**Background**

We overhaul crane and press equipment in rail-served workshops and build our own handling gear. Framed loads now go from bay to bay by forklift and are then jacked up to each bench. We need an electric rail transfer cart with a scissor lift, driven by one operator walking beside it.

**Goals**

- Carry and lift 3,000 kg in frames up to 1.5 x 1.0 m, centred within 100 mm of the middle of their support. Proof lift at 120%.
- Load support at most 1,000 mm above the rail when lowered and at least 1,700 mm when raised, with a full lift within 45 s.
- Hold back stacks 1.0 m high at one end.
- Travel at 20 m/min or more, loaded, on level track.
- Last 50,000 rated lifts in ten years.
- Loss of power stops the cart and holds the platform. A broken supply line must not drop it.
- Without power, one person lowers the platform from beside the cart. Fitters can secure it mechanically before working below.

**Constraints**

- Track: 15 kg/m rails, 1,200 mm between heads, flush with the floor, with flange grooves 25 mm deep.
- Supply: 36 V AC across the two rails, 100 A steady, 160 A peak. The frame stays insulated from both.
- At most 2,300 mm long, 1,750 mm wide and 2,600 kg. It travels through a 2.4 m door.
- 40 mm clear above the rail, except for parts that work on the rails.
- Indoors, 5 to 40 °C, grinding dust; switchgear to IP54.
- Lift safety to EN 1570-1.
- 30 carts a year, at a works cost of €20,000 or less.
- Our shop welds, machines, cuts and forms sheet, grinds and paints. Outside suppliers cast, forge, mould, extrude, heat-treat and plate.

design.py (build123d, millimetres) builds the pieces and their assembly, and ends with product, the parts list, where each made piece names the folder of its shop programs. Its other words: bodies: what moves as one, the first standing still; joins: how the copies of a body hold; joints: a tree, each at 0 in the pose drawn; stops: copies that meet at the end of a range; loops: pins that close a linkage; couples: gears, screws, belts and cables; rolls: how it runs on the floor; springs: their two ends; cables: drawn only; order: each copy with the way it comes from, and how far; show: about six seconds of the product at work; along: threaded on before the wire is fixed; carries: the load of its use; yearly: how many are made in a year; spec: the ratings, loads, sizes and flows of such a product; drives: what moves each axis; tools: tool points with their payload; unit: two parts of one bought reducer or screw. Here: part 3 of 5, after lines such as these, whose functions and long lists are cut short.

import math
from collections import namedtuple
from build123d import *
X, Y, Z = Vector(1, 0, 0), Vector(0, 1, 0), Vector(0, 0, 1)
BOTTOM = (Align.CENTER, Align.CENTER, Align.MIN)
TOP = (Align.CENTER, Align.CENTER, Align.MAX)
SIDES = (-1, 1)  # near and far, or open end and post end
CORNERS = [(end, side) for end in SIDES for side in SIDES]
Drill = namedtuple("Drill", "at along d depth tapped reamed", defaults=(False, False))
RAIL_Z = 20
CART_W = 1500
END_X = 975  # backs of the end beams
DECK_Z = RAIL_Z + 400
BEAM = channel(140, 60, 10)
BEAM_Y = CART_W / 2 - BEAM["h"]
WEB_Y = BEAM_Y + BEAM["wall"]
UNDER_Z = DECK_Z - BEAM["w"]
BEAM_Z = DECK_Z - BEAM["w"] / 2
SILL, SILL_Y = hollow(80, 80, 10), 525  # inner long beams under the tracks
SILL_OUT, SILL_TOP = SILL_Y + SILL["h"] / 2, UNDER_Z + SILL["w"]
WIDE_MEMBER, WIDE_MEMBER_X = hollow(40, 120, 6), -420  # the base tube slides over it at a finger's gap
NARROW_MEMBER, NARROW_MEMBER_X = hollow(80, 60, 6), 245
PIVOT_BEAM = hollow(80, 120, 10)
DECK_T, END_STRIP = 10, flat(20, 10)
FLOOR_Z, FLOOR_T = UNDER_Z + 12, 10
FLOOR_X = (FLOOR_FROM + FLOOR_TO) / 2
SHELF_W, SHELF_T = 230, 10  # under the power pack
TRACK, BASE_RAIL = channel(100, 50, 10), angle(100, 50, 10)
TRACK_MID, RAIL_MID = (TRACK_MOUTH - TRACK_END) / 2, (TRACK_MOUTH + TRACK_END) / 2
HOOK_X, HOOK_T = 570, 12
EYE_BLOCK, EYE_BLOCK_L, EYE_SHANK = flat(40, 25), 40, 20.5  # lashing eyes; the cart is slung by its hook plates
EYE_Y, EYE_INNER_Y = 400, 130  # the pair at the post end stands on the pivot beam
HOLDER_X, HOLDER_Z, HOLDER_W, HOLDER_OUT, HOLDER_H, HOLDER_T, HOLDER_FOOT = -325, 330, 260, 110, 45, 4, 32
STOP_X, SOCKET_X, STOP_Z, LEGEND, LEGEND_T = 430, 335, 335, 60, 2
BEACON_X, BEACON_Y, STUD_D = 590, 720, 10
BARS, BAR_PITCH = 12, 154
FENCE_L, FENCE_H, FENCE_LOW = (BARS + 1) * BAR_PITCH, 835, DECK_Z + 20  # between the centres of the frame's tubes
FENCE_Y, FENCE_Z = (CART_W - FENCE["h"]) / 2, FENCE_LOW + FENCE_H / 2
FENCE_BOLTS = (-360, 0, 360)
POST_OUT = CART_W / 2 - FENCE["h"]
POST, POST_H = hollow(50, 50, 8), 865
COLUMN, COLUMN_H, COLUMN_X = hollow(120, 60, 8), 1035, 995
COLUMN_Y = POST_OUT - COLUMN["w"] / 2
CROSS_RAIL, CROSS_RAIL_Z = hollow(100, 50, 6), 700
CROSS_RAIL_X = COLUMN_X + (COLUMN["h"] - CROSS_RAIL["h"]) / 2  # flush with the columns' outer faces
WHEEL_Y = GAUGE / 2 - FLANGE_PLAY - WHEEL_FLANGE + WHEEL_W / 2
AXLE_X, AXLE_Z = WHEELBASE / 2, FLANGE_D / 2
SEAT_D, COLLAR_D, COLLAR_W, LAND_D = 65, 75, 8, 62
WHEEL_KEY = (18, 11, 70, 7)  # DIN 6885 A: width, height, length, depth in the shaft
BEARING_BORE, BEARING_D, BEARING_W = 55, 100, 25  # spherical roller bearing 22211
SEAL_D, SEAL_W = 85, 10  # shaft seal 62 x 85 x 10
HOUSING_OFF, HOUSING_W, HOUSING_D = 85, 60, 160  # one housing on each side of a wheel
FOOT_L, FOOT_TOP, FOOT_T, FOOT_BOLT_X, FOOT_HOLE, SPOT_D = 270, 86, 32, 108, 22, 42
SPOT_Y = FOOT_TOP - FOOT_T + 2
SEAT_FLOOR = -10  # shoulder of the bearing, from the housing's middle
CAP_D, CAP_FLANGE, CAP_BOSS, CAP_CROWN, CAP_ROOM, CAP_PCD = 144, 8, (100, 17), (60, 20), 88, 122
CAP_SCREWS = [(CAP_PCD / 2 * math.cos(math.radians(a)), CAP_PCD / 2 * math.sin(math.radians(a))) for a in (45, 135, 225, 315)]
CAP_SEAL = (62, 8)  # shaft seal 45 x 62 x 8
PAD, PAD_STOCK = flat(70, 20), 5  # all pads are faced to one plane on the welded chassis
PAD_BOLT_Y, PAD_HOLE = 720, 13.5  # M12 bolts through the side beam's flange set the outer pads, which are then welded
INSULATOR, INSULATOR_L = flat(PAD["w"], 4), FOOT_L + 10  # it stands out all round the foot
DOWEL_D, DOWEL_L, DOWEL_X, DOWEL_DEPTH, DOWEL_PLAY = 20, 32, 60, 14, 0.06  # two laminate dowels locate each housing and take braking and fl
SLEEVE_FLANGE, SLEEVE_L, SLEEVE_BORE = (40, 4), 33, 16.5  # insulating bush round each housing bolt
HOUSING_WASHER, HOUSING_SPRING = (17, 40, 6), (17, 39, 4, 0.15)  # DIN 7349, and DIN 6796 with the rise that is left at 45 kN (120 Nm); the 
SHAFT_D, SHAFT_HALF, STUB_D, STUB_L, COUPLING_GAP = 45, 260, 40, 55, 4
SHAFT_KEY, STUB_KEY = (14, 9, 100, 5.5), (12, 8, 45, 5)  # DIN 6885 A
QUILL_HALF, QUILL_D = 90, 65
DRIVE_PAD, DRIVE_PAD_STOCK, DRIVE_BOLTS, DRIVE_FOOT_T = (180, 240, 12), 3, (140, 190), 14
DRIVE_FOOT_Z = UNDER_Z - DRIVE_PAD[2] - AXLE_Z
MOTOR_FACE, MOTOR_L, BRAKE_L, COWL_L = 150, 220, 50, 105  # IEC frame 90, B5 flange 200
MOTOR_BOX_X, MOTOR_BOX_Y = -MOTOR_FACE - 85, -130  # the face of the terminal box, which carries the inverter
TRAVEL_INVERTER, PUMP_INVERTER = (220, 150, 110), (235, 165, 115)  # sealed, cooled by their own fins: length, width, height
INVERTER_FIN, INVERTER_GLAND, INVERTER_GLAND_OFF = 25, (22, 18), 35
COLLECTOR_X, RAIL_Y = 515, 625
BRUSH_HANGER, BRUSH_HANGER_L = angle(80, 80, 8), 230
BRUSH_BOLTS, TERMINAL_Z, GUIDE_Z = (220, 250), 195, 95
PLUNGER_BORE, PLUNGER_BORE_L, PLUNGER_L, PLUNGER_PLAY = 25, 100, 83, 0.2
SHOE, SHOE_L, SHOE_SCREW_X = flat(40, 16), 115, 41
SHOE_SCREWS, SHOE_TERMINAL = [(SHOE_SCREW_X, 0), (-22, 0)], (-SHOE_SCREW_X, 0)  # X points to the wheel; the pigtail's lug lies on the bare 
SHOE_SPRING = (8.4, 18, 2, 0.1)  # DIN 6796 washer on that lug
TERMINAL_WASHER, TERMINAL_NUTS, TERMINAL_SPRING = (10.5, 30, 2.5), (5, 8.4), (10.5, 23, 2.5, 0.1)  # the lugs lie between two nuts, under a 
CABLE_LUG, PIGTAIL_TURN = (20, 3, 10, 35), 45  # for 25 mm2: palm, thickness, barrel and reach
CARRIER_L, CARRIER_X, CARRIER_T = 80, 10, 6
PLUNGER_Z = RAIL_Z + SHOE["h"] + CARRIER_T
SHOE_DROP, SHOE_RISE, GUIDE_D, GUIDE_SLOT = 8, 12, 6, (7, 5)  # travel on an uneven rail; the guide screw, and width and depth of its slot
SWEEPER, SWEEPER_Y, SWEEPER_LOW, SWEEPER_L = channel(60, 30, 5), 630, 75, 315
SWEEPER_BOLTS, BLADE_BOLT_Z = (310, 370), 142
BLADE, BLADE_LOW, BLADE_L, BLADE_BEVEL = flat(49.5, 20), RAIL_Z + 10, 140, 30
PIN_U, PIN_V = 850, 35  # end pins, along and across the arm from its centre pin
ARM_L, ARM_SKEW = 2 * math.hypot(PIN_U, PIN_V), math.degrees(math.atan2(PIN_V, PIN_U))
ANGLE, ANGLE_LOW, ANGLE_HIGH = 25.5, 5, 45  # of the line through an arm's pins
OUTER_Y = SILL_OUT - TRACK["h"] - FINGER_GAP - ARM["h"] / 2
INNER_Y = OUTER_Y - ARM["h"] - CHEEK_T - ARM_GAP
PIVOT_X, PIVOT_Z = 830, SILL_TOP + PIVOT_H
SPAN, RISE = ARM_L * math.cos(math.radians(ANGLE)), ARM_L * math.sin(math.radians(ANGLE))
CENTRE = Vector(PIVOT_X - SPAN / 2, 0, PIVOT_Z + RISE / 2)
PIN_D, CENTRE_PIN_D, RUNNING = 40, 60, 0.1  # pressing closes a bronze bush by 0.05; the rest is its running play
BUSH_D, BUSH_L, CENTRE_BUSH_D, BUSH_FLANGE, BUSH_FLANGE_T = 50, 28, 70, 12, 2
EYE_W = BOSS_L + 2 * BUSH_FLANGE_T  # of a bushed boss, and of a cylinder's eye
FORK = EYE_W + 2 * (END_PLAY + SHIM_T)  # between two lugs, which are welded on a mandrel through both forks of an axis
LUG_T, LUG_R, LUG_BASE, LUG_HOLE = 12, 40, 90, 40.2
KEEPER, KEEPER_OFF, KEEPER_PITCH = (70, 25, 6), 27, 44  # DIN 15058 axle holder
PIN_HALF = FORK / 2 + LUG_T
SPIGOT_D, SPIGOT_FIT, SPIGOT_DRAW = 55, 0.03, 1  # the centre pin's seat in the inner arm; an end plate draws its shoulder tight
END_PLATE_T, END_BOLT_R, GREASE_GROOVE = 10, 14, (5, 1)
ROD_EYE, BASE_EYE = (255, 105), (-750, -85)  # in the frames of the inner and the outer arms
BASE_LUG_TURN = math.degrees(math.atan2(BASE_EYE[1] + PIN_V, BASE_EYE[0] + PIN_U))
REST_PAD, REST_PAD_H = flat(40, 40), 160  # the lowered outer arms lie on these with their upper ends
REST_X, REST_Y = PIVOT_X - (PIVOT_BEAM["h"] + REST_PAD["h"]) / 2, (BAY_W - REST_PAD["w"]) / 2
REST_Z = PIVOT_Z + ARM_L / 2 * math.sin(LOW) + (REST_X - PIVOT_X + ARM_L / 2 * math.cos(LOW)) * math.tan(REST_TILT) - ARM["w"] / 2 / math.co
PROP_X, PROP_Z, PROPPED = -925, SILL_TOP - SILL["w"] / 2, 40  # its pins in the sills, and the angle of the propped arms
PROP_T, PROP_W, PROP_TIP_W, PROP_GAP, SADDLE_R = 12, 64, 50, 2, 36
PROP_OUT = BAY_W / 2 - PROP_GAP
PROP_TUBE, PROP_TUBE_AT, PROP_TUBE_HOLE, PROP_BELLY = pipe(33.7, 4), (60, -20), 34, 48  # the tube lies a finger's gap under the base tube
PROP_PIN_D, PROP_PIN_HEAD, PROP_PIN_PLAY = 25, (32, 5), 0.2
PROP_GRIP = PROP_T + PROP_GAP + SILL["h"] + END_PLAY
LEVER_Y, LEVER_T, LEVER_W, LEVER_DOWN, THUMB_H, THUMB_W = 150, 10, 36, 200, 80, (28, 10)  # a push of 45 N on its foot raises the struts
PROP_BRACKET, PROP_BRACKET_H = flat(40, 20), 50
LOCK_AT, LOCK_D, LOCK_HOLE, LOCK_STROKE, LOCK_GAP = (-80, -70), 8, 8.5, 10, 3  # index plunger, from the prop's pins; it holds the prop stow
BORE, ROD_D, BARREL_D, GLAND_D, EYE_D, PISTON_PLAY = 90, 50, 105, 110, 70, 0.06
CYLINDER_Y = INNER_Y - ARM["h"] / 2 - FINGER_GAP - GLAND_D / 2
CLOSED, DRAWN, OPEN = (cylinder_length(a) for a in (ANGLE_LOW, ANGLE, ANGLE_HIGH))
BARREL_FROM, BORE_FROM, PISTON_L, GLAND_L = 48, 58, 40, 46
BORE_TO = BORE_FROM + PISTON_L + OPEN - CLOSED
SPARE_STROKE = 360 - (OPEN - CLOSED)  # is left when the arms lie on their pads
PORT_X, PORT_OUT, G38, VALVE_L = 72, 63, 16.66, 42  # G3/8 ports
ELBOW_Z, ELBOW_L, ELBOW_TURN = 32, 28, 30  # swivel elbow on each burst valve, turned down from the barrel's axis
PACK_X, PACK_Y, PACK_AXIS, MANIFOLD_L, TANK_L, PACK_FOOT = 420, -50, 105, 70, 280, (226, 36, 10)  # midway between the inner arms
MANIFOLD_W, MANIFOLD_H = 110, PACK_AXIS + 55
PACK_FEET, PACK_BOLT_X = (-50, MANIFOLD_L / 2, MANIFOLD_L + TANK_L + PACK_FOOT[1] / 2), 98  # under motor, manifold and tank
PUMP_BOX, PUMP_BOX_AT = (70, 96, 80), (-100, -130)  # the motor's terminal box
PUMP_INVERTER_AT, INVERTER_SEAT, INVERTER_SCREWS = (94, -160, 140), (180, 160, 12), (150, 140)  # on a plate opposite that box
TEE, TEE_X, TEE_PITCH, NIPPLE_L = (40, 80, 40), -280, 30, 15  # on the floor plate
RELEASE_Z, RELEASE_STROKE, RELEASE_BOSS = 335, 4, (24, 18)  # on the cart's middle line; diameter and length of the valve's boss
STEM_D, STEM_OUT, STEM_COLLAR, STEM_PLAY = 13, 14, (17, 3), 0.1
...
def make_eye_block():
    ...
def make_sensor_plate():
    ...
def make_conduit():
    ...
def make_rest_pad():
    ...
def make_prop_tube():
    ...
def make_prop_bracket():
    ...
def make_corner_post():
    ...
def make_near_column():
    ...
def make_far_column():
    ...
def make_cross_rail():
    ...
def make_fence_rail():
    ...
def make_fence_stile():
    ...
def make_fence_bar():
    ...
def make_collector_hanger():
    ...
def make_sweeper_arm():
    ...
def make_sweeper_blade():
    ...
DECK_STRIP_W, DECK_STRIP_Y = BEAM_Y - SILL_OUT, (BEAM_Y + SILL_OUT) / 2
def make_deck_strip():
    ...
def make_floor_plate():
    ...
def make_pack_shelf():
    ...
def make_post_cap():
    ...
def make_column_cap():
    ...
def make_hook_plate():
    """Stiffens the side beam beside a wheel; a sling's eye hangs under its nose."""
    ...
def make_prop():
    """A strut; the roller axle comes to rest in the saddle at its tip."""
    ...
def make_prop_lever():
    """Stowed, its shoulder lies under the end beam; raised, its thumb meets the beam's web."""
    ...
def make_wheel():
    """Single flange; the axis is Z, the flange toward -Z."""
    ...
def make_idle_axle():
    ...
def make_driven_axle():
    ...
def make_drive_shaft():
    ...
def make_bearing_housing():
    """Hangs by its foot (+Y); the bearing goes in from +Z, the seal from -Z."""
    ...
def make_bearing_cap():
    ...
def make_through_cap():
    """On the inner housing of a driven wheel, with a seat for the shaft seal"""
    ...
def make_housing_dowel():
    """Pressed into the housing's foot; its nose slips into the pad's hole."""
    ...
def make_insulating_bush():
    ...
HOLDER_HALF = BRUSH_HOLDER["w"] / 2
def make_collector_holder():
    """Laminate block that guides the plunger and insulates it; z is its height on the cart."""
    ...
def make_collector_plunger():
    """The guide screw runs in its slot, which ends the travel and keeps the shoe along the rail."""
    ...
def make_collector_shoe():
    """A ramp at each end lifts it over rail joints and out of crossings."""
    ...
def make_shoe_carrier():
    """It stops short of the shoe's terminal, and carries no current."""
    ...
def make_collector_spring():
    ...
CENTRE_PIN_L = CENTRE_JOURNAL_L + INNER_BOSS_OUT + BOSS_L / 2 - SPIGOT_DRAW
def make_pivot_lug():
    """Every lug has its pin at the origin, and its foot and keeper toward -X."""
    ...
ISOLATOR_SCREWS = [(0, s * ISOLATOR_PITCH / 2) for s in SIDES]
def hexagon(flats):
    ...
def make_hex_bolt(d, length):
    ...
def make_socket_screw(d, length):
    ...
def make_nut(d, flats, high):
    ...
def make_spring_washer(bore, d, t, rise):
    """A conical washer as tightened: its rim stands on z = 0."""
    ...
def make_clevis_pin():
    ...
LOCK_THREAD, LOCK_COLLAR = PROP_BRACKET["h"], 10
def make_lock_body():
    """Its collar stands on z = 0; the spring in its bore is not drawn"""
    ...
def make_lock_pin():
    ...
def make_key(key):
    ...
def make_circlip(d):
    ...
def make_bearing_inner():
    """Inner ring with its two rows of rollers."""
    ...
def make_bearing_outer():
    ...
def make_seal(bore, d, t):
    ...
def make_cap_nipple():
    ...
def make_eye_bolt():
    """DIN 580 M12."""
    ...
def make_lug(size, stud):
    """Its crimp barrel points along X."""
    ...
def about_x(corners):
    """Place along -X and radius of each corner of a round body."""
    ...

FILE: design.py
def make_reducer_case():
    with BuildPart() as part:
        with BuildSketch(Plane.XZ):
            RectangleRounded(216, 180, 30)
        extrude(amount=70, both=True)
        Cylinder(55, 2 * QUILL_HALF - 6, rotation=(90, 0, 0))
        with Locations((0, 0, DRIVE_FOOT_Z)):
            Box(DRIVE_PAD[0] - 10, DRIVE_PAD[1] - 10, DRIVE_FOOT_T, align=TOP)
        revolve(about_x([(100, 0), (100, 66), (MOTOR_FACE - 12, 66), (MOTOR_FACE - 12, 100), (MOTOR_FACE, 100), (MOTOR_FACE, 0)]), Axis.X)
        with BuildSketch(Plane.XZ):
            RectangleRounded(200, 164, 22)
        extrude(amount=62, both=True, mode=Mode.SUBTRACT)
        Cylinder(QUILL_D / 2 + 0.03, 2 * QUILL_HALF, rotation=(90, 0, 0), mode=Mode.SUBTRACT)
        revolve(about_x([(90, 0), (90, 40), (MOTOR_FACE, 40), (MOTOR_FACE, 0)]), Axis.X, mode=Mode.SUBTRACT)
        drill(Drill((x, y, DRIVE_FOOT_Z), (0, 0, -1), CLEAR[10], DRIVE_FOOT_T) for x, y in grid(*DRIVE_BOLTS))
    return part.part


def make_reducer_output():
    """Hollow shaft along Z with the crown wheel's blank."""
    r, half = QUILL_D / 2, QUILL_HALF
    with BuildPart() as part:
        revolve(half_section([(0, -half), (r, -half), (r, -61.9), (42, -61.9), (42, 20), (78, 13), (78, 36), (42, 40), (42, 61.9), (r, 61.9), (r, half), (0, half)]), Axis.Z)
        keyway(SHAFT_KEY, SHAFT_D, 2 * half)
    return part.part


MOTOR_BACK = MOTOR_FACE + MOTOR_L


def make_motor_stator():
    """Finned frame with its flange, end shields, winding and terminal box."""
    face, back = MOTOR_FACE, MOTOR_BACK
    with BuildPart() as part:
        with BuildSketch(Plane.YZ.offset(-face - 30)):
            with PolarLocations(78, 20):
                Rectangle(16, 4)
        extrude(amount=45 - MOTOR_L)
        revolve(about_x([(face, 0), (face, 100), (face + 12, 100), (face + 12, 60), (face + 28, 74), (back - 15, 74), (back - 15, 86), (back, 86), (back, 0)]), Axis.X)
        with Locations((MOTOR_BOX_X, MOTOR_BOX_Y, 0)):
            Box(100, 60, 100, align=(Align.CENTER, Align.MIN, Align.CENTER))
        revolve(about_x([(face, 0), (face, 12.53), (face + 22, 12.53), (face + 22, 41), (back - 20, 41), (back - 20, 12.53), (back, 12.53), (back, 0)]), Axis.X, mode=Mode.SUBTRACT)
    return part.part


def make_motor_rotor():
    """Shaft with its pinion's blank, cage rotor, brake disc and fan."""
    face, back = MOTOR_FACE, MOTOR_BACK
    fan = back + BRAKE_L + 8
    with BuildPart() as part:
        revolve(about_x([(50, 0), (50, 16.5), (78, 12), (face, 12), (face, 12.5), (face + 22.1, 12.5), (face + 22.1, 20), (face + 45, 20), (face + 45, 40.6), (back - 45, 40.6),
                         (back - 45, 20), (back - 20.1, 20), (back - 20.1, 12.5), (back + 0.3, 12.5), (back + 0.3, 55), (back + 9, 55), (back + 9, 12.5),
                         (fan, 12.5), (fan, 72), (fan + 3, 72), (fan + 3, 20), (fan + 28, 20), (fan + 28, 0)]), Axis.X)
        with BuildSketch(Plane.YZ.offset(-fan - 3)):
            with PolarLocations(45, 9):
                Rectangle(54, 3)
        extrude(amount=-25)
    return part.part


def make_motor_brake():
    """Coil housing and sprung pressure plate, on a collar round the disc."""
    back = MOTOR_BACK
    with BuildPart() as part:
        revolve(about_x([(back, 57), (back, 66), (back + BRAKE_L, 66, 3), (back + BRAKE_L, 16), (back + 19, 16), (back + 19, 57), (back + 18, 57), (back + 18, 22), (back + 9.3, 22), (back + 9.3, 57)]), Axis.X)
    return part.part


def make_fan_cowl():
    back, end = MOTOR_BACK, MOTOR_BACK + COWL_L
    with BuildPart() as part:
        revolve(about_x([(back - 14, 86), (back - 14, 87.5), (end, 87.5, 16), (end, 0), (end - 1.5, 0), (end - 1.5, 86, 14.5)]), Axis.X)
        with BuildSketch(Plane.YZ.offset(-end)):
            with PolarLocations(45, 12):
                SlotOverall(44, 8)
        extrude(amount=2, mode=Mode.SUBTRACT)
    return part.part


def make_inverter(length, width, high, screws=()):
    """A finned case that stands on z = 0, with its two glands toward -X."""
    with BuildPart() as part:
        with BuildSketch():
            RectangleRounded(length, width, 12)
        extrude(amount=high - INVERTER_FIN)
        with Locations((0, 0, high)):
            with GridLocations(0, 15, 1, 9):
                Box(length - 30, 3, INVERTER_FIN, align=TOP)
        with Locations([Plane((-length / 2, s * INVERTER_GLAND_OFF, (high - INVERTER_FIN) / 2), z_dir=-X) for s in SIDES]):
            Cylinder(INVERTER_GLAND[0] / 2, INVERTER_GLAND[1], align=BOTTOM)
        drill(through(screws, CLEAR[6], high - INVERTER_FIN))
    return part.part


def make_coupling():
    """Size 65: two crowned hubs in a nylon sleeve, which insulates one wheel from the other and slides back to free the drive; drawn as one"""
    half = STUB_L + COUPLING_GAP / 2
    with BuildPart() as part:
        revolve(half_section([(0, half), (48, half, 2), (48, 34), (66, 34, 5), (66, -34, 5), (48, -34), (48, -half, 2), (0, -half)]), Axis.Z)
        Hole(STUB_D / 2)
        chamfer(part.edges().filter_by(GeomType.CIRCLE).filter_by(lambda e: e.radius < STUB_D / 2 + 1), 1)
        keyway(STUB_KEY, STUB_D, 2 * half)
    return part.part


# ================================================================ Bought: hydraulics
def eye(x):
    with Locations((x, 0, 0)):
        Cylinder(EYE_D / 2, EYE_W)
        Hole(PIN_D / 2)


def make_cylinder_barrel():
    """Along X from the base's eye; the port is on -Z. The gland's guide ring, seal, wiper and breather are not drawn"""
    end = BORE_TO + GLAND_L
    with BuildPart() as part:
        revolve(outline([(25, 0), (25, 28), (BARREL_FROM, 34), (BARREL_FROM, BARREL_D / 2, 3), (end - 40, BARREL_D / 2), (end - 40, GLAND_D / 2), (end - 6, GLAND_D / 2), (end, GLAND_D / 2 - 6), (end, 0)]), Axis.X)
        eye(0)
        with Locations((PORT_X, 0, 0)):
            Cylinder(14, PORT_OUT, align=TOP)
            Cylinder(G38 / 2, PORT_OUT, align=TOP, mode=Mode.SUBTRACT)
        revolve(outline([(BORE_FROM, 0), (BORE_FROM, BORE / 2), (BORE_TO, BORE / 2), (BORE_TO, ROD_D / 2), (end, ROD_D / 2), (end, 0)]), Axis.X, mode=Mode.SUBTRACT)
    return part.part


def make_cylinder_rod():
    """Along -X from the rod's eye to the piston, whose nose leaves the port open."""
    bottom, r, big = BORE_FROM - CLOSED, (ROD_D - PISTON_PLAY) / 2, (BORE - PISTON_PLAY) / 2
    nose = bottom + SPARE_STROKE
    with BuildPart() as part:
        revolve(outline([(-24, 0), (-24, r), (bottom + PISTON_L, r), (bottom + PISTON_L, big), (bottom + 15, big), (bottom + 15, r), (nose, r), (nose, 0)]), Axis.X)
        eye(0)
    return part.part


def make_burst_valve():
    """With a swivel elbow whose nipple points along X."""
    with BuildPart() as part:
        extrude(hexagon(22), VALVE_L - 22)
        revolve(half_section([(0, -12), (G38 / 2, -12), (G38 / 2, 0), (10, 0), (10, VALVE_L, 3), (0, VALVE_L)]), Axis.Z)
        with Locations(Plane((0, 0, ELBOW_Z), z_dir=X)):
            Cylinder(7, ELBOW_L, align=BOTTOM)
        drill([Drill((0, 0, -12), (0, 0, 1), 7, ELBOW_Z + 16), Drill((0, 0, ELBOW_Z), (1, 0, 0), 6.5, ELBOW_L)])
    return part.part


def make_hose_tee():
    """The feed comes from +Y, the branches leave along X."""
    with BuildPart() as part:
        Box(*TEE)
        with Locations(Plane((0, 0, 0), z_dir=Y)):
            Cylinder(9, TEE[1] / 2 + NIPPLE_L, align=BOTTOM)
        with Locations([Plane((0, s * TEE_PITCH / 2, 0), z_dir=X) for s in SIDES]):
            Cylinder(7, TEE[0] / 2 + NIPPLE_L, align=BOTTOM)
        drill([Drill((0, -TEE_PITCH / 2 - 5, 0), (0, 1, 0), 9, TEE[1] + NIPPLE_L)] + [Drill((0, s * TEE_PITCH / 2, 0), (1, 0, 0), 6.5, TEE[0]) for s in SIDES])
    return part.part


def pack_foot(y):
    with Locations((0, y, 0)):
        Box(*PACK_FOOT, align=BOTTOM)
    drill(through([(s * PACK_BOLT_X, y) for s in SIDES], CLEAR[10], PACK_FOOT[2]))


RELEASE_VALVE = Plane((MANIFOLD_W / 2, -PACK_Y, RELEASE_Z - FLOOR_Z - SHELF_T), x_dir=Y, z_dir=X)


def make_pump_manifold():
    """Gear pump, check and relief valves, lowering solenoid, pull valve, flow regulator and pressure port, on a foot; the pack's axis is along Y."""
    y = MANIFOLD_L / 2
    with BuildPart() as part:
        with Locations((0, y, 0)):
            Box(MANIFOLD_W, 2 * y, MANIFOLD_H, align=BOTTOM)
        with Locations((0, y, MANIFOLD_H)):
            Cylinder(18, 62, align=BOTTOM)
            with Locations((0, -22, 50)):
                Box(26, 20, 20)
            with Locations([(s * 38, 0, 0) for s in SIDES]):
                Cylinder(10, 28, align=BOTTOM)
        with Locations((-MANIFOLD_W / 2, y, PACK_AXIS)):
            Cylinder(10, 40, rotation=(0, 90, 0))
        with Locations(RELEASE_VALVE):
            Cylinder(RELEASE_BOSS[0] / 2, RELEASE_BOSS[1], align=BOTTOM)
            Cylinder((STEM_D + STEM_PLAY) / 2, RELEASE_BOSS[1], align=BOTTOM, mode=Mode.SUBTRACT)
            Cylinder((STEM_COLLAR[0] + STEM_PLAY) / 2, STEM_COLLAR[1] + RELEASE_STROKE, align=BOTTOM, mode=Mode.SUBTRACT)
        pack_foot(y)
    return part.part


STEM_L = RELEASE_BOSS[1] + STEM_OUT


def make_release_stem():
    """Of the pull valve, tapped for the rod; its poppet, seal and spring are not drawn"""
    collar, t = STEM_COLLAR
    return turned([(0, STEM_L), (STEM_D / 2, STEM_L), (STEM_D / 2, t), (collar / 2, t), (collar / 2, 0), (0, 0)], [Drill((0, 0, STEM_L), (0, 0, -1), RELEASE_D, RELEASE_THREAD + 2)])


SEAT_TAPS = [Vector(PUMP_INVERTER_AT) + (0, y, z) for z, y in grid(*INVERTER_SCREWS)]


def make_pump_motor():
    with BuildPart() as part:
        axis = Plane((0, 0, PACK_AXIS), x_dir=X, z_dir=-Y)
        with BuildSketch(axis.offset(20)):
            with PolarLocations(72, 20):
                Rectangle(16, 4)
        extrude(amount=160)
        revolve(axis * half_section([(0, 0), (54, 0), (54, 12), (68, 18), (68, 180), (80, 180), (80, 250, 18), (0, 250)]), Axis(axis.origin, -Y))
        with BuildSketch(axis.offset(250)):
            with PolarLocations(38, 10):
                SlotOverall(36, 8)
        extrude(amount=-4, mode=Mode.SUBTRACT)
        with Locations((*PUMP_BOX_AT, PACK_AXIS)):
            Box(*PUMP_BOX)
        with Locations((PUMP_INVERTER_AT[0], PUMP_BOX_AT[1], PACK_AXIS)):
            Box(40, *PUMP_BOX[1:], align=(Align.MAX, Align.CENTER, Align.CENTER))
        with Locations(Plane(PUMP_INVERTER_AT, x_dir=Z, z_dir=X)):
            Box(*INVERTER_SEAT, align=TOP)
        drill(Drill(at, -X, 6, INVERTER_SEAT[2]) for at in SEAT_TAPS)
        with Locations((0, PACK_FEET[0], 0)):
            Box(70, PACK_FOOT[1], PACK_AXIS - 50, align=BOTTOM)
        pack_foot(PACK_FEET[0])
    return part.part


def make_oil_tank():
    """15 litres, with its filler and breather."""
    with BuildPart() as part:
        with BuildSketch(Plane((0, MANIFOLD_L, 110), x_dir=X, z_dir=Y)):
            RectangleRounded(250, 220, 20)
        extrude(amount=TANK_L)
        with BuildSketch(Plane((0, MANIFOLD_L + 2, 110), x_dir=X, z_dir=Y)):
            RectangleRounded(246, 216, 18)
        extrude(amount=TANK_L - 4, mode=Mode.SUBTRACT)
        with Locations((0, 280, 217)):
            Cylinder(22, 28, align=BOTTOM)
            Cylinder(18, 24, align=BOTTOM, mode=Mode.SUBTRACT)
        pack_foot(PACK_FEET[2])
    return part.part


# ================================================================ Bought: electrics and fittings of the box
def make_transformer():
    with BuildPart() as part:
        with Locations([(s * TRANSFORMER_BOLTS[0] / 2, 0, 0) for s in SIDES]):
            Box(50, 240, 4, align=BOTTOM)
        with Locations([(s * 124, 0, 0) for s in SIDES]):
            Box(8, 240, 50, align=BOTTOM)
        with Locations((0, 0, 45)):
            Box(256, 220, 100, align=BOTTOM)
        with BuildSketch(Plane((0, 0, 95), x_dir=X, z_dir=Y)):
            RectangleRounded(170, 176, 36)
        extrude(amount=62, both=True)
        with Locations((-85, -110, 135)):
            Box(150, 40, 36)
        drill(through(grid(*TRANSFORMER_BOLTS), CLEAR[8], 4))
    return part.part


def make_din_rail():
    """Along X on z = 0."""
    half = [(13.5, 0), (13.5, 6.5), (17.5, 6.5), (17.5, 7.5), (12.5, 7.5), (12.5, 1)]
    with BuildPart() as part:
        extrude(Plane.YZ * outline(half + [(-y, z) for y, z in reversed(half)]), DIN_L / 2, both=True)
        drill(through([(x, 0) for x in DIN_SCREWS], CLEAR[5], 1))
    return part.part


def make_device(name):
    """A switchgear case whose two catches snap over the rail's edges."""
    _, width, high, deep = DEVICES[name]
    half = [(high / 2, 3), (high / 2, deep - 8), (high / 4, deep - 8), (high / 4, deep + 7.5)]
    clip = [(16, 7.5), (16, 18), (17.5, 18), (17.5, 6.5), (16.9, 6.5), (17.9, 3), (19, 3), (19, 18), (20.5, 18), (20.5, 3)]
    side = clip + half
    with BuildPart() as part:
        extrude(Plane.YZ * outline(side + [(-y, z) for y, z in reversed(side)]), width / 2, both=True)
        with Locations((0, 0, deep + 7.5)):
            Box(width * 0.6, high / 6, 3, align=BOTTOM)
        if name == "fuse":
            drill([Drill((-width / 2, 0, BOX_BACK - ISOLATOR_Y), (1, 0, 0), ISOLATOR_SHAFT + 0.2, SHAFT_SOCKET + 2)])
    return part.part


ISOLATOR_REACH = BOX_W / 2 + DEVICES["fuse"][0] - DEVICES["fuse"][1] / 2 + SHAFT_SOCKET


def make_isolator_plate():
    return plate(*ISOLATOR_PLATE, through([(0, 0)], ISOLATOR_SHAFT + 0.1, ISOLATOR_PLATE[2]) + through(ISOLATOR_SCREWS, CLEAR[5], ISOLATOR_PLATE[2]), corner=6)


def make_isolator_handle():
    """Grip with its padlock hole, and the shaft to the switch; the shaft's flats are not drawn"""
    face = ISOLATOR_PLATE[2] + 0.1
    with BuildPart() as part:
        revolve(half_section([(0, face + 6), (18, face + 6, 2), (18, face), (ISOLATOR_SHAFT / 2, face), (ISOLATOR_SHAFT / 2, -ISOLATOR_REACH), (0, -ISOLATOR_REACH)]), Axis.Z)
        with BuildSketch(Plane.XY.offset(face + 6)):
            SlotOverall(56, 14)
        extrude(amount=18)
        drill([Drill((18, 7, face + 15), (0, -1, 0), 8, 14)])
    return part.part


GLAND_FACE = GASKET_GAP + GLAND_PLATE[2]


def make_gland_plate():
    """Its bosses stand on z = 0. Each lead is sealed and gripped in its own bore; the seals are not drawn"""
    screws = [(x, 0) for x in GLAND_SCREWS]
    with BuildPart() as part:
        with Locations((0, 0, GASKET_GAP)):
            Box(*GLAND_PLATE, align=BOTTOM)
        with Locations(screws):
            Cylinder(GLAND_BOSS / 2, GASKET_GAP, align=BOTTOM)
        drill(Drill((x, 0, 0), (0, 0, 1), d + 0.2, GLAND_FACE) for x, d in GLANDS.values())
        drill(through(screws, CLEAR[5], GLAND_FACE))
    return part.part


PANEL_BODY = [(11, 0), (11, -24), (9, -24), (9, -36), (0, -36)]


def make_push_button():
    return turned([(0, 9), (9, 9, 2), (9, 6), (12.5, 6), (12.5, 0), *PANEL_BODY])


def make_pilot_lamp():
    return turned([(0, 12), (11, 12, 6), (11, 4), (13, 4), (13, 0), *PANEL_BODY])


def make_stop_button():
    return turned([(0, 30), (17, 30, 7), (17, 19), (10, 17), (10, 8), (14, 8), (14, 0), *PANEL_BODY])


def make_pendant_socket():
    with BuildPart() as part:
        revolve(half_section([(0, 14), (11, 14, 2), (11, 0), *PANEL_BODY[1:]]), Axis.Z)
        Box(30, 30, 3, rotation=(0, 0, 45), align=BOTTOM)
    return part.part


def make_beacon():
    return turned([(0, 38), (21, 38, 12), (21, 12), (25, 12), (25, 0), (STUD_D / 2, 0), (STUD_D / 2, -STUD_D), (0, -STUD_D)])


def make_aerial():
    foot, high, stub, reach = AERIAL
    return turned([(0, reach), (stub / 2, reach, 4), (stub / 2, high), (foot / 2, high, 3), (foot / 2, 0), (STUD_D / 2, 0), (STUD_D / 2, -STUD_D), (0, -STUD_D)])

def make_sensor():
    with BuildPart() as part:
        Box(*SENSOR, align=BOTTOM)
        chamfer(part.edges().filter_by(Axis.X).group_by(Axis.Z)[-1], 3)
        with Locations(Plane((-SENSOR[0] / 2, 0, SENSOR[2] / 2), z_dir=-X)):
            Cylinder(SENSOR_PLUG[0] / 2, SENSOR_PLUG[1], align=BOTTOM)
        with Locations([(s * SENSOR_PITCH / 2, 0, SENSOR[2]) for s in SIDES]):
            CounterBoreHole(CLEAR[5] / 2, 5, SENSOR_SINK)
    return part.part


def make_low_sensor():
    """The same case, with its head turned to the top."""
    return make_sensor()


def make_magnet():
    d, t, sink = MAGNET
    with BuildPart() as part:
        Cylinder(d / 2, t, align=BOTTOM)
        with Locations((0, 0, t)):
            CounterBoreHole(CLEAR[5] / 2, 5, sink)
    return part.part


def make_top_sensor():
    """Its face is at z = 0; its collar seats on the track's web."""
    d, length, flats, high = TOP_SENSOR
    with BuildPart() as part:
        Cylinder(d / 2, length, align=BOTTOM)
        extrude(Pos(0, 0, TRACK["wall"]) * hexagon(flats), high)
    return part.part


DOOR_OPENS = 120


def make_hinge_base():
    """About Z; the frame's face is at y = HINGE_OUT, the door toward +X."""
    with BuildPart() as part:
        Cylinder(4.5, 2 * HINGE_L)
        with Locations((0, HINGE_OUT, 0)):
            Box(9, HINGE_OUT + 3, 2 * HINGE_L, align=(Align.MAX, Align.MAX, Align.CENTER))
        with Locations(Rot(0, 0, -DOOR_OPENS) * Pos(0, 1, 0)):
            Box(9, 5, 2 * HINGE_L, align=(Align.MIN, Align.MAX, Align.CENTER))
        Cylinder(4.7, HINGE_L + HINGE_PLAY, mode=Mode.SUBTRACT)
        Hole(HINGE_PIN / 2)
    return part.part


def make_hinge_pin():
    """Knocked in once box and doors are painted and have their gaskets."""
    with BuildPart() as part:
        Cylinder(HINGE_PIN / 2, 2 * HINGE_L)
    return part.part


def make_hinge_leaf():
    with BuildPart() as part:
        Cylinder(4.5, HINGE_L)
        with Locations((0, 1, 0)):
            Box(16, HINGE_OUT - GASKET_GAP - SHEET - 1, HINGE_L, align=(Align.MIN, Align.MIN, Align.CENTER))
        Hole(HINGE_PIN / 2 + 0.05)
    return part.part


LATCH_L = 18


def make_latch_housing():
    with BuildPart() as part:
        with BuildSketch():
            SlotOverall(70, 19, rotation=90)
        extrude(amount=5)
        Cylinder(LATCH_HOLE / 2, LATCH_L, align=TOP)
        Hole(5.05)
    return part.part


def make_latch_spindle():
    with BuildPart() as part:
        Cylinder(5, LATCH_L + 5.2, align=TOP)
        with BuildSketch():
            SlotOverall(50, 11, rotation=90)
        extrude(amount=6)
        with Locations((0, 0, -LATCH_L - 5.2)):
            Box(7, 7, 2.8, align=TOP)
        with Locations((0, 0, 6)):
            Box(1.5, 7, 5, align=TOP, mode=Mode.SUBTRACT)  # keyway of the lock
        drill([Drill((0, 0, -LATCH_L - 8), (0, 0, 1), 5, 10)])
    return part.part


def make_latch_cam():
    """Cranked so that its toe bears on the back of the mullion."""
    toe = LATCH_L - 2 * SHEET - GASKET_GAP
    with BuildPart() as part:
        extrude(half_section([(9, 0), (-16, 0), (-16, toe), (-34, toe), (-34, toe - 3), (-19, toe - 3), (-19, -3), (9, -3)]), 8, both=True)
        Box(7.05, 7.05, 6, mode=Mode.SUBTRACT)
    return part.part


# ================================================================ The test load
LOAD_AXIS = BEARER[2] + math.sqrt((LOAD_WHEEL[0] / 2) ** 2 - BEARER[0] ** 2)


def make_load_frame():
    length, width, high = LOAD_FRAME
    inside = (length - 2 * LOAD_WALL, width - 2 * (LOAD_FLANGE + LOAD_WALL))
    with BuildPart() as part:
        Box(*LOAD_FRAME, align=BOTTOM)
        Box(*inside, high, align=BOTTOM, mode=Mode.SUBTRACT)
        with Locations([(0, s * width / 2, high / 2) for s in SIDES]):
            Box(length - 4 * LOAD_WALL, 2 * LOAD_FLANGE, high - 2 * LOAD_WALL, mode=Mode.SUBTRACT)
        with Locations([(0, s * (BEARER[0] + BEARER[1] / 2), 0) for s in SIDES]):
            Box(inside[0], *BEARER[1:], align=BOTTOM)
    return part.part


def make_load_wheel():
    flange, tread, width, rim = LOAD_WHEEL
    half = [(tread / 2, width / 2 - rim - 6, 8), (flange / 2, width / 2 - rim, 4), (flange / 2, width / 2, 4), (tread / 2 - 18, width / 2), (tread / 2 - 24, 8, 10),
            (74, 8, 10), (68, width / 2), (50, width / 2)]
    return turned(half + [(c[0], -c[1], *c[2:]) for c in reversed(half)])


# ================================================================ Places
def place(at, z=Z, x=None, y=None):
    """A piece's origin and the ways its Z and its X or Y point."""
    return Plane(at, x_dir=x or (y.cross(z) if y else X if abs(z.X) < 0.9 else Y), z_dir=z).location


def lengthwise(x, y, z, side=-1):
    return place((x, y, z), Y * side, y=Z)


def crosswise(x, y, z, end=1):
    return place((x, y, z), X * end, y=Z)


def upright(x, y, z, end=-1):
    return place((x, y, z), X * end, x=Z)


def up(z):
    return Pos(0, 0, z)


def point(location):
    return list(location.position)


FLIP = Rot(180, 0, 0)
WHEELS = [lengthwise(end * AXLE_X, side * WHEEL_Y, AXLE_Z, side) for end, side in CORNERS]
HOUSINGS = [lengthwise(end * AXLE_X, side * (WHEEL_Y + k * HOUSING_OFF), AXLE_Z, side * k) for end, side in CORNERS for k in (1, -1)]
THROUGH = (5, 7)  # the housings that a driven axle passes
CLOSED_CAPS = [h * up(HOUSING_W / 2) for k, h in enumerate(HOUSINGS) if k not in THROUGH]
FOOT_BOLTS = [h * Pos(s * FOOT_BOLT_X, SPOT_Y, 0) * Rot(90, 0, 0) for h in HOUSINGS for s in SIDES]
DRIVE, SHAFT = Pos(AXLE_X, 0, AXLE_Z), lengthwise(AXLE_X, 0, AXLE_Z, 1)
COLLECTORS = [place((end * COLLECTOR_X, side * RAIL_Y, 0), y=Y * side) for end, side in CORNERS]
SHOES = [place((end * COLLECTOR_X, side * RAIL_Y, RAIL_Z + SHOE["h"]), x=X * end) for end, side in CORNERS]  # on each shoe's top face
SHOE_LUGS = [s * Pos(*SHOE_TERMINAL) * Rot(0, 0, 180) for s in SHOES]
COLLECTOR_BOLTS = [crosswise(e * (COLLECTOR_X - HOLDER_HALF), s * RAIL_Y, z, -e) for e, s in CORNERS for z in BRUSH_BOLTS]
TERMINALS = [place((e * COLLECTOR_X, s * (RAIL_Y - HOLDER_HALF), TERMINAL_Z), Y * -s, x=X * -e) for e, s in CORNERS]  # on each holder's inner face
LUG_Z = TERMINAL_WASHER[2] + TERMINAL_NUTS[0]
LEAD_LUGS = [t * up(LUG_Z) for t in TERMINALS]
PIGTAIL_LUGS = [t * up(LUG_Z + CABLE_LUG[1]) * Rot(0, 0, e * s * PIGTAIL_TURN) for t, (e, s) in zip(TERMINALS, CORNERS)]
TERMINAL_SPRINGS = [t * up(LUG_Z + 2 * CABLE_LUG[1]) for t in TERMINALS]
FOOT_SPRINGS = [b * up(SLEEVE_FLANGE[1] + HOUSING_WASHER[2]) for b in FOOT_BOLTS]
OUTER = lengthwise(*CENTRE, -1) * Rot(0, 0, ANGLE - ARM_SKEW)  # its Z points to the near side
INNER = lengthwise(*CENTRE, 1) * Rot(0, 0, ANGLE - ARM_SKEW)  # its Z points to the far side


def on_arms(frame, u, v, y, turn=0):
    """On an arm frame at the cart's y, its Z pointing outward and its X turned from the arm's."""
    w = y if frame is INNER else -y
    return frame * Pos(u, v, w) * Rot(0, 0, turn) * (FLIP if w < 0 else Pos())


def across(frame, u, v, w, t=LUG_T):
    """A plate that lies across w on an arm frame, about its middle."""
    return frame * Pos(u, v, w - t / 2)


ARMS = [frame * up(w * y) for frame, y, ws in ((OUTER, OUTER_Y, (1, -1)), (INNER, INNER_Y, (-1, 1))) for w in ws]
ROLLER_ENDS = [on_arms(OUTER, -PIN_U, -PIN_V, s * OUTER_Y) for s in SIDES] + [on_arms(INNER, PIN_U, PIN_V, s * INNER_Y) for s in SIDES]
LOWER_FORKS = [place((PIVOT_X, s * INNER_Y, PIVOT_Z), Y * s, x=Z) for s in SIDES]  # Z outward, the lugs' feet toward -X
UPPER_FORKS = [place((PIVOT_X, s * OUTER_Y, PIVOT_Z + RISE), Y * s, x=-Z) for s in SIDES]
BASE_FORKS = [on_arms(OUTER, *BASE_EYE, s * CYLINDER_Y, BASE_LUG_TURN) for s in SIDES]
ROD_FORKS = [on_arms(INNER, *ROD_EYE, s * CYLINDER_Y) for s in SIDES]
FORKS = LOWER_FORKS + UPPER_FORKS + BASE_FORKS + ROD_FORKS
LUG_FACES = (-PIN_HALF, FORK / 2)
KEEPERS = [f * Pos(-KEEPER_OFF, 0, -PIN_HALF) * Rot(0, 0, 90) * FLIP for f in FORKS]
SHIMMED = LOWER_FORKS + UPPER_FORKS + BASE_FORKS  # the rods' eyes float
CENTRE_HEADS = [on_arms(OUTER, 0, 0, s * (OUTER_Y + FORK / 2 - BUSH_FLANGE_T)) for s in SIDES]
END_PLATES = [h * up(-CENTRE_PIN_L - SPIGOT_DRAW - END_PLATE_T) for h in CENTRE_HEADS]
THRUST = (ROD_FORKS[0].position - BASE_FORKS[0].position).normalized()
BARRELS = [place(f.position, Y * s, x=THRUST) for f, s in zip(BASE_FORKS, SIDES)]
VALVES = [b * Pos(PORT_X, 0, -PORT_OUT) * FLIP * Rot(0, 0, -s * ELBOW_TURN) for b, s in zip(BARRELS, SIDES)]
TEE_AT = Pos(TEE_X, 0, FLOOR_Z + FLOOR_T + TEE[2] / 2)
PACK = Pos(PACK_X, PACK_Y, FLOOR_Z + SHELF_T)
STEM = PACK * RELEASE_VALVE.location
INVERTERS = [DRIVE * place((MOTOR_BOX_X, MOTOR_BOX_Y, 0), -Y, x=X), PACK * upright(*PUMP_INVERTER_AT, 1)]
PROP_PINS = [lengthwise(PROP_X, s * (PROP_OUT - PROP_T), PROP_Z, -s) for s in SIDES]
LOCK = lengthwise(PROP_X + LOCK_AT[0], LEVER_Y + LOCK_GAP + LOCK_THREAD, PROP_Z + LOCK_AT[1], 1)
LOAD = Pos(LOAD_X, 0, PLATFORM_Z + CRADLE_H + CRADLE["d"] / 2)
TRAY = Pos(*TRAY_AT, TRAY_LOW)
PENDANT_HOLDER = place((HOLDER_X, -WEB_Y - HOLDER_OUT, HOLDER_Z), Y, x=X)
STATION = upright(COLUMN_X - COLUMN["h"] / 2, *STATION_AT)
SLIDE = STATION * up(SENSOR_PLATE["h"])
SENSORS = [SLIDE * up(SLIDE_T), lengthwise(LOW_LIMIT[0], LIMIT_Y, LOW_LIMIT[1], 1)]
MAGNET_AT = place((SENSOR_X, MAGNET[1] - PLATFORM_W / 2, PLATFORM_Z - EDGE["w"] - MAGNET_DOWN), -Y, x=Z)
DOOR_BACK = BOX_FACE - GASKET_GAP
EARTHS = [Pos(*BOX_EARTH, BOX_LOW + SHEET), *[place((s * DOOR_EARTH[0], DOOR_BACK, DOOR_EARTH[1]), Y, x=X * -s) for s in SIDES], Pos(*FRAME_EARTH, FLOOR_Z) * Rot(180, 0, 0)]
BOX = place((0, BOX_FACE, BOX_Z), Y, x=X)
ISOLATOR = crosswise(-BOX_W / 2, ISOLATOR_Y, DIN_Z, -1)
BACK = lengthwise(0, BOX_BACK + SHEET, BOX_Z)  # its Z points into the box
RAIL = BACK * Pos(0, DIN_Z - BOX_Z, SHEET)
ENTRY = BACK * Pos(0, GLAND_Z - BOX_Z, 0) * FLIP
HINGES = [place((s * HINGE_X, BOX_FACE - HINGE_OUT, BOX_Z + t * HINGE_Z), Z * -s, y=Y) for s, t in CORNERS]
DOOR_FRONT = DOOR_BACK - SHEET
LATCH = lengthwise(LATCH_X, DOOR_FRONT, BUTTON_Z)
PANEL = [lengthwise(x, DOOR_FRONT, BUTTON_Z) for x in BUTTONS]
STOP_AT, SOCKET_AT = lengthwise(STOP_X, -WEB_Y, STOP_Z), lengthwise(SOCKET_X, -WEB_Y, STOP_Z)
EYE_BLOCKS = [(-END_X, s * EYE_Y, DECK_Z) for s in SIDES] + [(PIVOT_X + 20, s * EYE_INNER_Y, SILL_TOP) for s in SIDES]
MASTS = [lengthwise(MAST_X, s * CRADLE_Y, PLATFORM_Z + PLINTH["w"]) for s in SIDES]
JOIST_MID, EDGE_Z = JOIST_Z + JOIST["w"] / 2, PLATFORM_Z - EDGE["w"] / 2
SWEEPER_X = END_X - SWEEPER["h"] / 2


def copies(piece, places):
    return [p * piece for p in places]


if __name__ == "__main__":
    assembly = Compound(children=[
        lengthwise(0, -BEAM_Y, BEAM_Z) * make_near_beam(),  # Near beam-1
        lengthwise(0, BEAM_Y, BEAM_Z, 1) * make_far_beam(),  # Far beam-1
        *copies(make_end_beam(), [crosswise(e * END_X, 0, BEAM_Z, e) for e in SIDES]),  # End beam
        *copies(make_sill(), [lengthwise(0, s * SILL_Y, SILL_TOP - SILL["w"] / 2) for s in SIDES]),  # Sill
        crosswise(WIDE_MEMBER_X, 0, UNDER_Z + WIDE_MEMBER["w"] / 2) * make_wide_member(),  # Wide member-1
        crosswise(NARROW_MEMBER_X, 0, UNDER_Z + NARROW_MEMBER["w"] / 2) * make_narrow_member(),  # Narrow member-1
        crosswise(PIVOT_X, 0, UNDER_Z + PIVOT_BEAM["w"] / 2) * make_pivot_beam(),  # Pivot beam-1
        Pos(FLOOR_X, 0, FLOOR_Z) * make_floor_plate(),  # Floor plate-1
        Pos(PACK_X, 0, FLOOR_Z) * make_pack_shelf(),  # Pack shelf-1
        *copies(make_lower_track(), [lengthwise(TRACK_MID, s * SILL_OUT, SILL_TOP + TRACK["w"] / 2, -s) for s in SIDES]),  # Lower track
        lengthwise(RAIL_MID, -SILL_OUT, SILL_TOP, 1) * make_near_base_rail(),  # Near base rail-1
        lengthwise(RAIL_MID, SILL_OUT, SILL_TOP, -1) * make_far_base_rail(),  # Far base rail-1
        *copies(make_deck_strip(), [place((0, s * DECK_STRIP_Y, DECK_Z - DECK_T), y=Y * -s) for s in SIDES]),  # Deck strip
        *copies(make_end_strip(), [place((e * (END_X - END_STRIP["w"] / 2), 0, DECK_Z - END_STRIP["h"] / 2), x=Y) for e in SIDES]),  # End strip
        *copies(make_hook_plate(), [place((e * HOOK_X - s * HOOK_T / 2, s * WEB_Y, UNDER_Z + BEAM["wall"]), X * s, y=Z) for e, s in CORNERS]),  # Hook plate
        *copies(make_housing_pad(), [place((h.position.X, h.position.Y, UNDER_Z - PAD["h"] / 2), y=Y * math.copysign(1, h.position.Y)) for h in HOUSINGS]),  # Housing pad
        *copies(make_hex_bolt(12, 25), [Pos(e * AXLE_X + k * FOOT_BOLT_X, s * PAD_BOLT_Y, UNDER_Z + BEAM["wall"]) for s, e in CORNERS for k in SIDES]),  # Pad bolt
        place((AXLE_X, 0, UNDER_Z - DRIVE_PAD[2] / 2), x=Y) * make_drive_pad(),  # Drive pad-1
        *copies(make_box_hanger(), [place((s * BOX_HANGER_X, BOX_Y + BOX_HANGER_OFF, UNDER_Z - BOX_HANGER["h"] / 2), x=Y) for s in SIDES]),  # Box hanger
        *copies(make_collector_hanger(), [place((e * (COLLECTOR_X + HOLDER_HALF + BRUSH_HANGER["wall"]), s * RAIL_Y, UNDER_Z), X * -e, y=-Z) for e, s in CORNERS]),  # Collector hanger
        *copies(make_conduit(), [crosswise(x, CONDUIT_Y, CONDUIT_Z) for x in CONDUIT_X]),  # Conduit
        *copies(make_rest_pad(), [upright(REST_X, s * REST_Y, REST_Z - REST_PAD_H / 2, 1) for s in SIDES]),  # Rest pad
        place((LOCK.position.X, LOCK.position.Y - LOCK_THREAD / 2, UNDER_Z - PROP_BRACKET_H / 2), Y, x=Z) * make_prop_bracket(),  # Prop bracket-1
        *copies(make_prop(), [lengthwise(PROP_X, s * (PROP_OUT - PROP_T / 2) + PROP_T / 2, PROP_Z) for s in SIDES]),  # Prop
        crosswise(PROP_X + PROP_TUBE_AT[0], 0, PROP_Z + PROP_TUBE_AT[1]) * make_prop_tube(),  # Prop tube-1
        lengthwise(PROP_X, LEVER_Y, PROP_Z) * make_prop_lever(),  # Prop lever-1
        *copies(make_clevis_pin(), PROP_PINS),  # Prop pin
        *copies(make_circlip(PROP_PIN_D), [p * up(-PROP_GRIP) * FLIP for p in PROP_PINS]),  # Prop clip
        LOCK * make_lock_body(),  # Prop lock body-1
        LOCK * make_lock_pin(),  # Prop lock pin-1
        *copies(make_eye_block(), [Pos(x, y, z + EYE_BLOCK["h"] / 2) for x, y, z in EYE_BLOCKS]),  # Eye block
        *copies(make_eye_bolt(), [Pos(x, y, z + EYE_BLOCK["h"]) for x, y, z in EYE_BLOCKS]),  # Eye bolt
        *copies(make_pivot_lug(), [f * up(z) for f in LOWER_FORKS + UPPER_FORKS for z in LUG_FACES]),  # Pivot lug
        *copies(make_corner_post(), [upright(-FENCE_L / 2, s * (POST_OUT - POST["w"] / 2), DECK_Z + POST_H / 2, s) for s in SIDES]),  # Corner post
        *copies(make_post_cap(), [Pos(-FENCE_L / 2, s * (POST_OUT - POST["w"] / 2), DECK_Z + POST_H) for s in SIDES]),  # Post cap
        upright(COLUMN_X, -COLUMN_Y, DECK_Z + COLUMN_H / 2, -1) * make_near_column(),  # Near column-1
        upright(COLUMN_X, COLUMN_Y, DECK_Z + COLUMN_H / 2, 1) * make_far_column(),  # Far column-1
        *copies(make_column_cap(), [Pos(COLUMN_X, s * COLUMN_Y, DECK_Z + COLUMN_H) for s in SIDES]),  # Column cap
        crosswise(CROSS_RAIL_X, 0, CROSS_RAIL_Z) * make_cross_rail(),  # Cross rail-1
        STATION * Pos(SENSOR_PLATE_UP, 0, SENSOR_PLATE["h"] / 2) * make_sensor_plate(),  # Sensor plate-1

        *copies(make_fence_rail(), [place((0, s * FENCE_Y, FENCE_Z + t * FENCE_H / 2), -Y, y=Z * t) for s, t in CORNERS]),  # Fence rail
        *copies(make_fence_stile(), [place((e * FENCE_L / 2, s * FENCE_Y, FENCE_Z), Y * e, x=Z) for s, e in CORNERS]),  # Fence stile
        *copies(make_fence_bar(), [upright(k * BAR_PITCH - FENCE_L / 2, s * FENCE_Y, FENCE_Z) for s in SIDES for k in range(1, BARS + 1)]),  # Fence bar
        *copies(make_hex_bolt(8, 35), [lengthwise(e * FENCE_L / 2, s * CART_W / 2, FENCE_Z + z, s) for s, e in CORNERS for z in FENCE_BOLTS]),  # Fence bolt

        *copies(make_wheel(), WHEELS),  # Wheel
        *copies(make_idle_axle(), WHEELS[:2]),  # Idle axle
        *copies(make_driven_axle(), WHEELS[2:]),  # Driven axle
        *copies(make_key(WHEEL_KEY), [w * Pos(0, SEAT_D / 2 - WHEEL_KEY[3], 0) for w in WHEELS]),  # Wheel key
        *copies(make_bearing_housing(), HOUSINGS),  # Bearing housing
        *copies(make_bearing_inner(), [h * up(SEAT_FLOOR) for h in HOUSINGS]),  # Bearing inner ring
        *copies(make_bearing_outer(), [h * up(SEAT_FLOOR) for h in HOUSINGS]),  # Bearing outer ring
        *copies(make_circlip(BEARING_BORE), [h * up(SEAT_FLOOR + BEARING_W) for h in HOUSINGS]),  # Axle circlip
        *copies(make_seal(LAND_D, SEAL_D, SEAL_W), [h * up(1 - HOUSING_W / 2) for h in HOUSINGS]),  # Housing seal
        *copies(make_bearing_cap(), CLOSED_CAPS),  # Bearing cap
        *copies(make_cap_nipple(), [c * up(CAP_CROWN[1]) for c in CLOSED_CAPS]),  # Cap nipple
        *copies(make_through_cap(), [HOUSINGS[k] * up(HOUSING_W / 2) for k in THROUGH]),  # Through cap
        *copies(make_seal(SHAFT_D, *CAP_SEAL), [HOUSINGS[k] * up(HOUSING_W / 2 + CAP_BOSS[1]) * FLIP for k in THROUGH]),  # Cap seal
        *copies(make_socket_screw(8, 20), [h * Pos(x, y, HOUSING_W / 2 + CAP_FLANGE) for h in HOUSINGS for x, y in CAP_SCREWS]),  # Cap screw
        *copies(make_housing_dowel(), [Pos(h.position.X + x, h.position.Y, AXLE_Z + FOOT_TOP - DOWEL_DEPTH) for h in HOUSINGS for x, _ in DOWELS]),  # Housing dowel
        *copies(make_insulating_plate(), [Pos(h.position.X, h.position.Y, AXLE_Z + FOOT_TOP + INSULATOR["h"] / 2) for h in HOUSINGS]),  # Insulating plate
        *copies(make_insulating_bush(), FOOT_BOLTS),  # Insulating bush
        *copies(ring(*HOUSING_WASHER), [b * up(SLEEVE_FLANGE[1]) for b in FOOT_BOLTS]),  # Housing washer
        *copies(make_spring_washer(*HOUSING_SPRING), FOOT_SPRINGS),  # Housing spring washer
        *copies(make_hex_bolt(16, 65), [b * up(sum(HOUSING_SPRING[2:])) for b in FOOT_SPRINGS]),  # Housing bolt

        DRIVE * make_reducer_case(),  # Reducer case-1
        SHAFT * make_reducer_output(),  # Reducer output-1
        DRIVE * make_motor_stator(),  # Motor stator-1
        DRIVE * make_motor_rotor(),  # Motor rotor-1
        DRIVE * make_motor_brake(),  # Motor brake-1
        DRIVE * make_fan_cowl(),  # Fan cowl-1
        INVERTERS[0] * make_inverter(*TRAVEL_INVERTER),  # Inverter-1
        *copies(make_hex_bolt(10, 25), [DRIVE * Pos(x, y, DRIVE_FOOT_Z - DRIVE_FOOT_T) * FLIP for x, y in grid(*DRIVE_BOLTS)]),  # Drive bolt
        SHAFT * make_drive_shaft(),  # Drive shaft-1
        SHAFT * Pos(0, SHAFT_D / 2 - SHAFT_KEY[3], 0) * make_key(SHAFT_KEY),  # Shaft key-1
        *copies(make_circlip(SHAFT_D), [lengthwise(AXLE_X, s * QUILL_HALF, AXLE_Z, s) for s in SIDES]),  # Shaft circlip
        *copies(make_coupling(), [SHAFT * up(s * (SHAFT_HALF + COUPLING_GAP / 2)) for s in SIDES]),  # Coupling
        *copies(make_key(STUB_KEY), [SHAFT * Pos(0, STUB_D / 2 - STUB_KEY[3], s * z) for z in (SHAFT_HALF - STUB_L / 2, SHAFT_HALF + COUPLING_GAP + STUB_L / 2) for s in SIDES]),  # Coupling key

        *copies(make_collector_holder(), COLLECTORS),  # Collector holder
        *copies(make_collector_plunger(), [c * up(PLUNGER_Z) for c in COLLECTORS]),  # Collector plunger
        *copies(make_shoe_carrier(), [s * Pos(CARRIER_X, 0, 0) for s in SHOES]),  # Shoe carrier
        *copies(make_collector_shoe(), [s * up(-SHOE["h"] / 2) for s in SHOES]),  # Collector shoe
        *copies(make_hex_bolt(6, 16), [s * Pos(x, y, CARRIER_T) for s in SHOES for x, y in SHOE_SCREWS]),  # Shoe bolt
        *copies(make_lug(CABLE_LUG, 8), SHOE_LUGS),  # Shoe lug
        *copies(make_spring_washer(*SHOE_SPRING), [lug * up(CABLE_LUG[1]) for lug in SHOE_LUGS]),  # Shoe spring washer
        *copies(make_hex_bolt(8, 16), [lug * up(CABLE_LUG[1] + sum(SHOE_SPRING[2:])) for lug in SHOE_LUGS]),  # Shoe terminal bolt
        *copies(make_collector_spring(), [c * up(PLUNGER_Z + PLUNGER_L) for c in COLLECTORS]),  # Collector spring
        *copies(make_hex_bolt(GUIDE_D, 16), [c * place((0, HOLDER_HALF, GUIDE_Z), Y) for c in COLLECTORS]),  # Guide screw
        *copies(ring(*TERMINAL_WASHER), [c * place((0, HOLDER_HALF, TERMINAL_Z), Y) for c in COLLECTORS] + TERMINALS),  # Terminal washer
        *copies(make_hex_bolt(10, 80), [c * place((0, HOLDER_HALF + TERMINAL_WASHER[2], TERMINAL_Z), Y) for c in COLLECTORS]),  # Terminal bolt

        *copies(make_nut(10, HEX_HEADS[10][0], TERMINAL_NUTS[0]), [t * up(TERMINAL_WASHER[2]) for t in TERMINALS]),  # Terminal back nut
        *copies(make_lug(CABLE_LUG, 10), LEAD_LUGS + PIGTAIL_LUGS),  # Terminal lug
        *copies(make_spring_washer(*TERMINAL_SPRING), TERMINAL_SPRINGS),  # Terminal spring washer
        *copies(make_nut(10, HEX_HEADS[10][0], TERMINAL_NUTS[1]), [t * up(sum(TERMINAL_SPRING[2:])) for t in TERMINAL_SPRINGS]),  # Terminal nut
        *copies(ring(8.4, 24, 2), COLLECTOR_BOLTS),  # Collector washer
        *copies(make_hex_bolt(8, 60), [b * up(2) for b in COLLECTOR_BOLTS]),  # Collector bolt
        *copies(make_sweeper_arm(), [upright(e * END_X, s * SWEEPER_Y, SWEEPER_LOW + SWEEPER_L / 2, -e) for e, s in CORNERS]),  # Sweeper arm
        *copies(make_sweeper_blade(), [upright(e * SWEEPER_X, s * SWEEPER_Y, BLADE_LOW + BLADE_L / 2, e) for e, s in CORNERS]),  # Sweeper blade
        *copies(make_hex_bolt(8, 70), [lengthwise(e * SWEEPER_X, s * (SWEEPER_Y + SWEEPER["w"] / 2), BLADE_BOLT_Z, s) for e, s in CORNERS]),  # Blade bolt
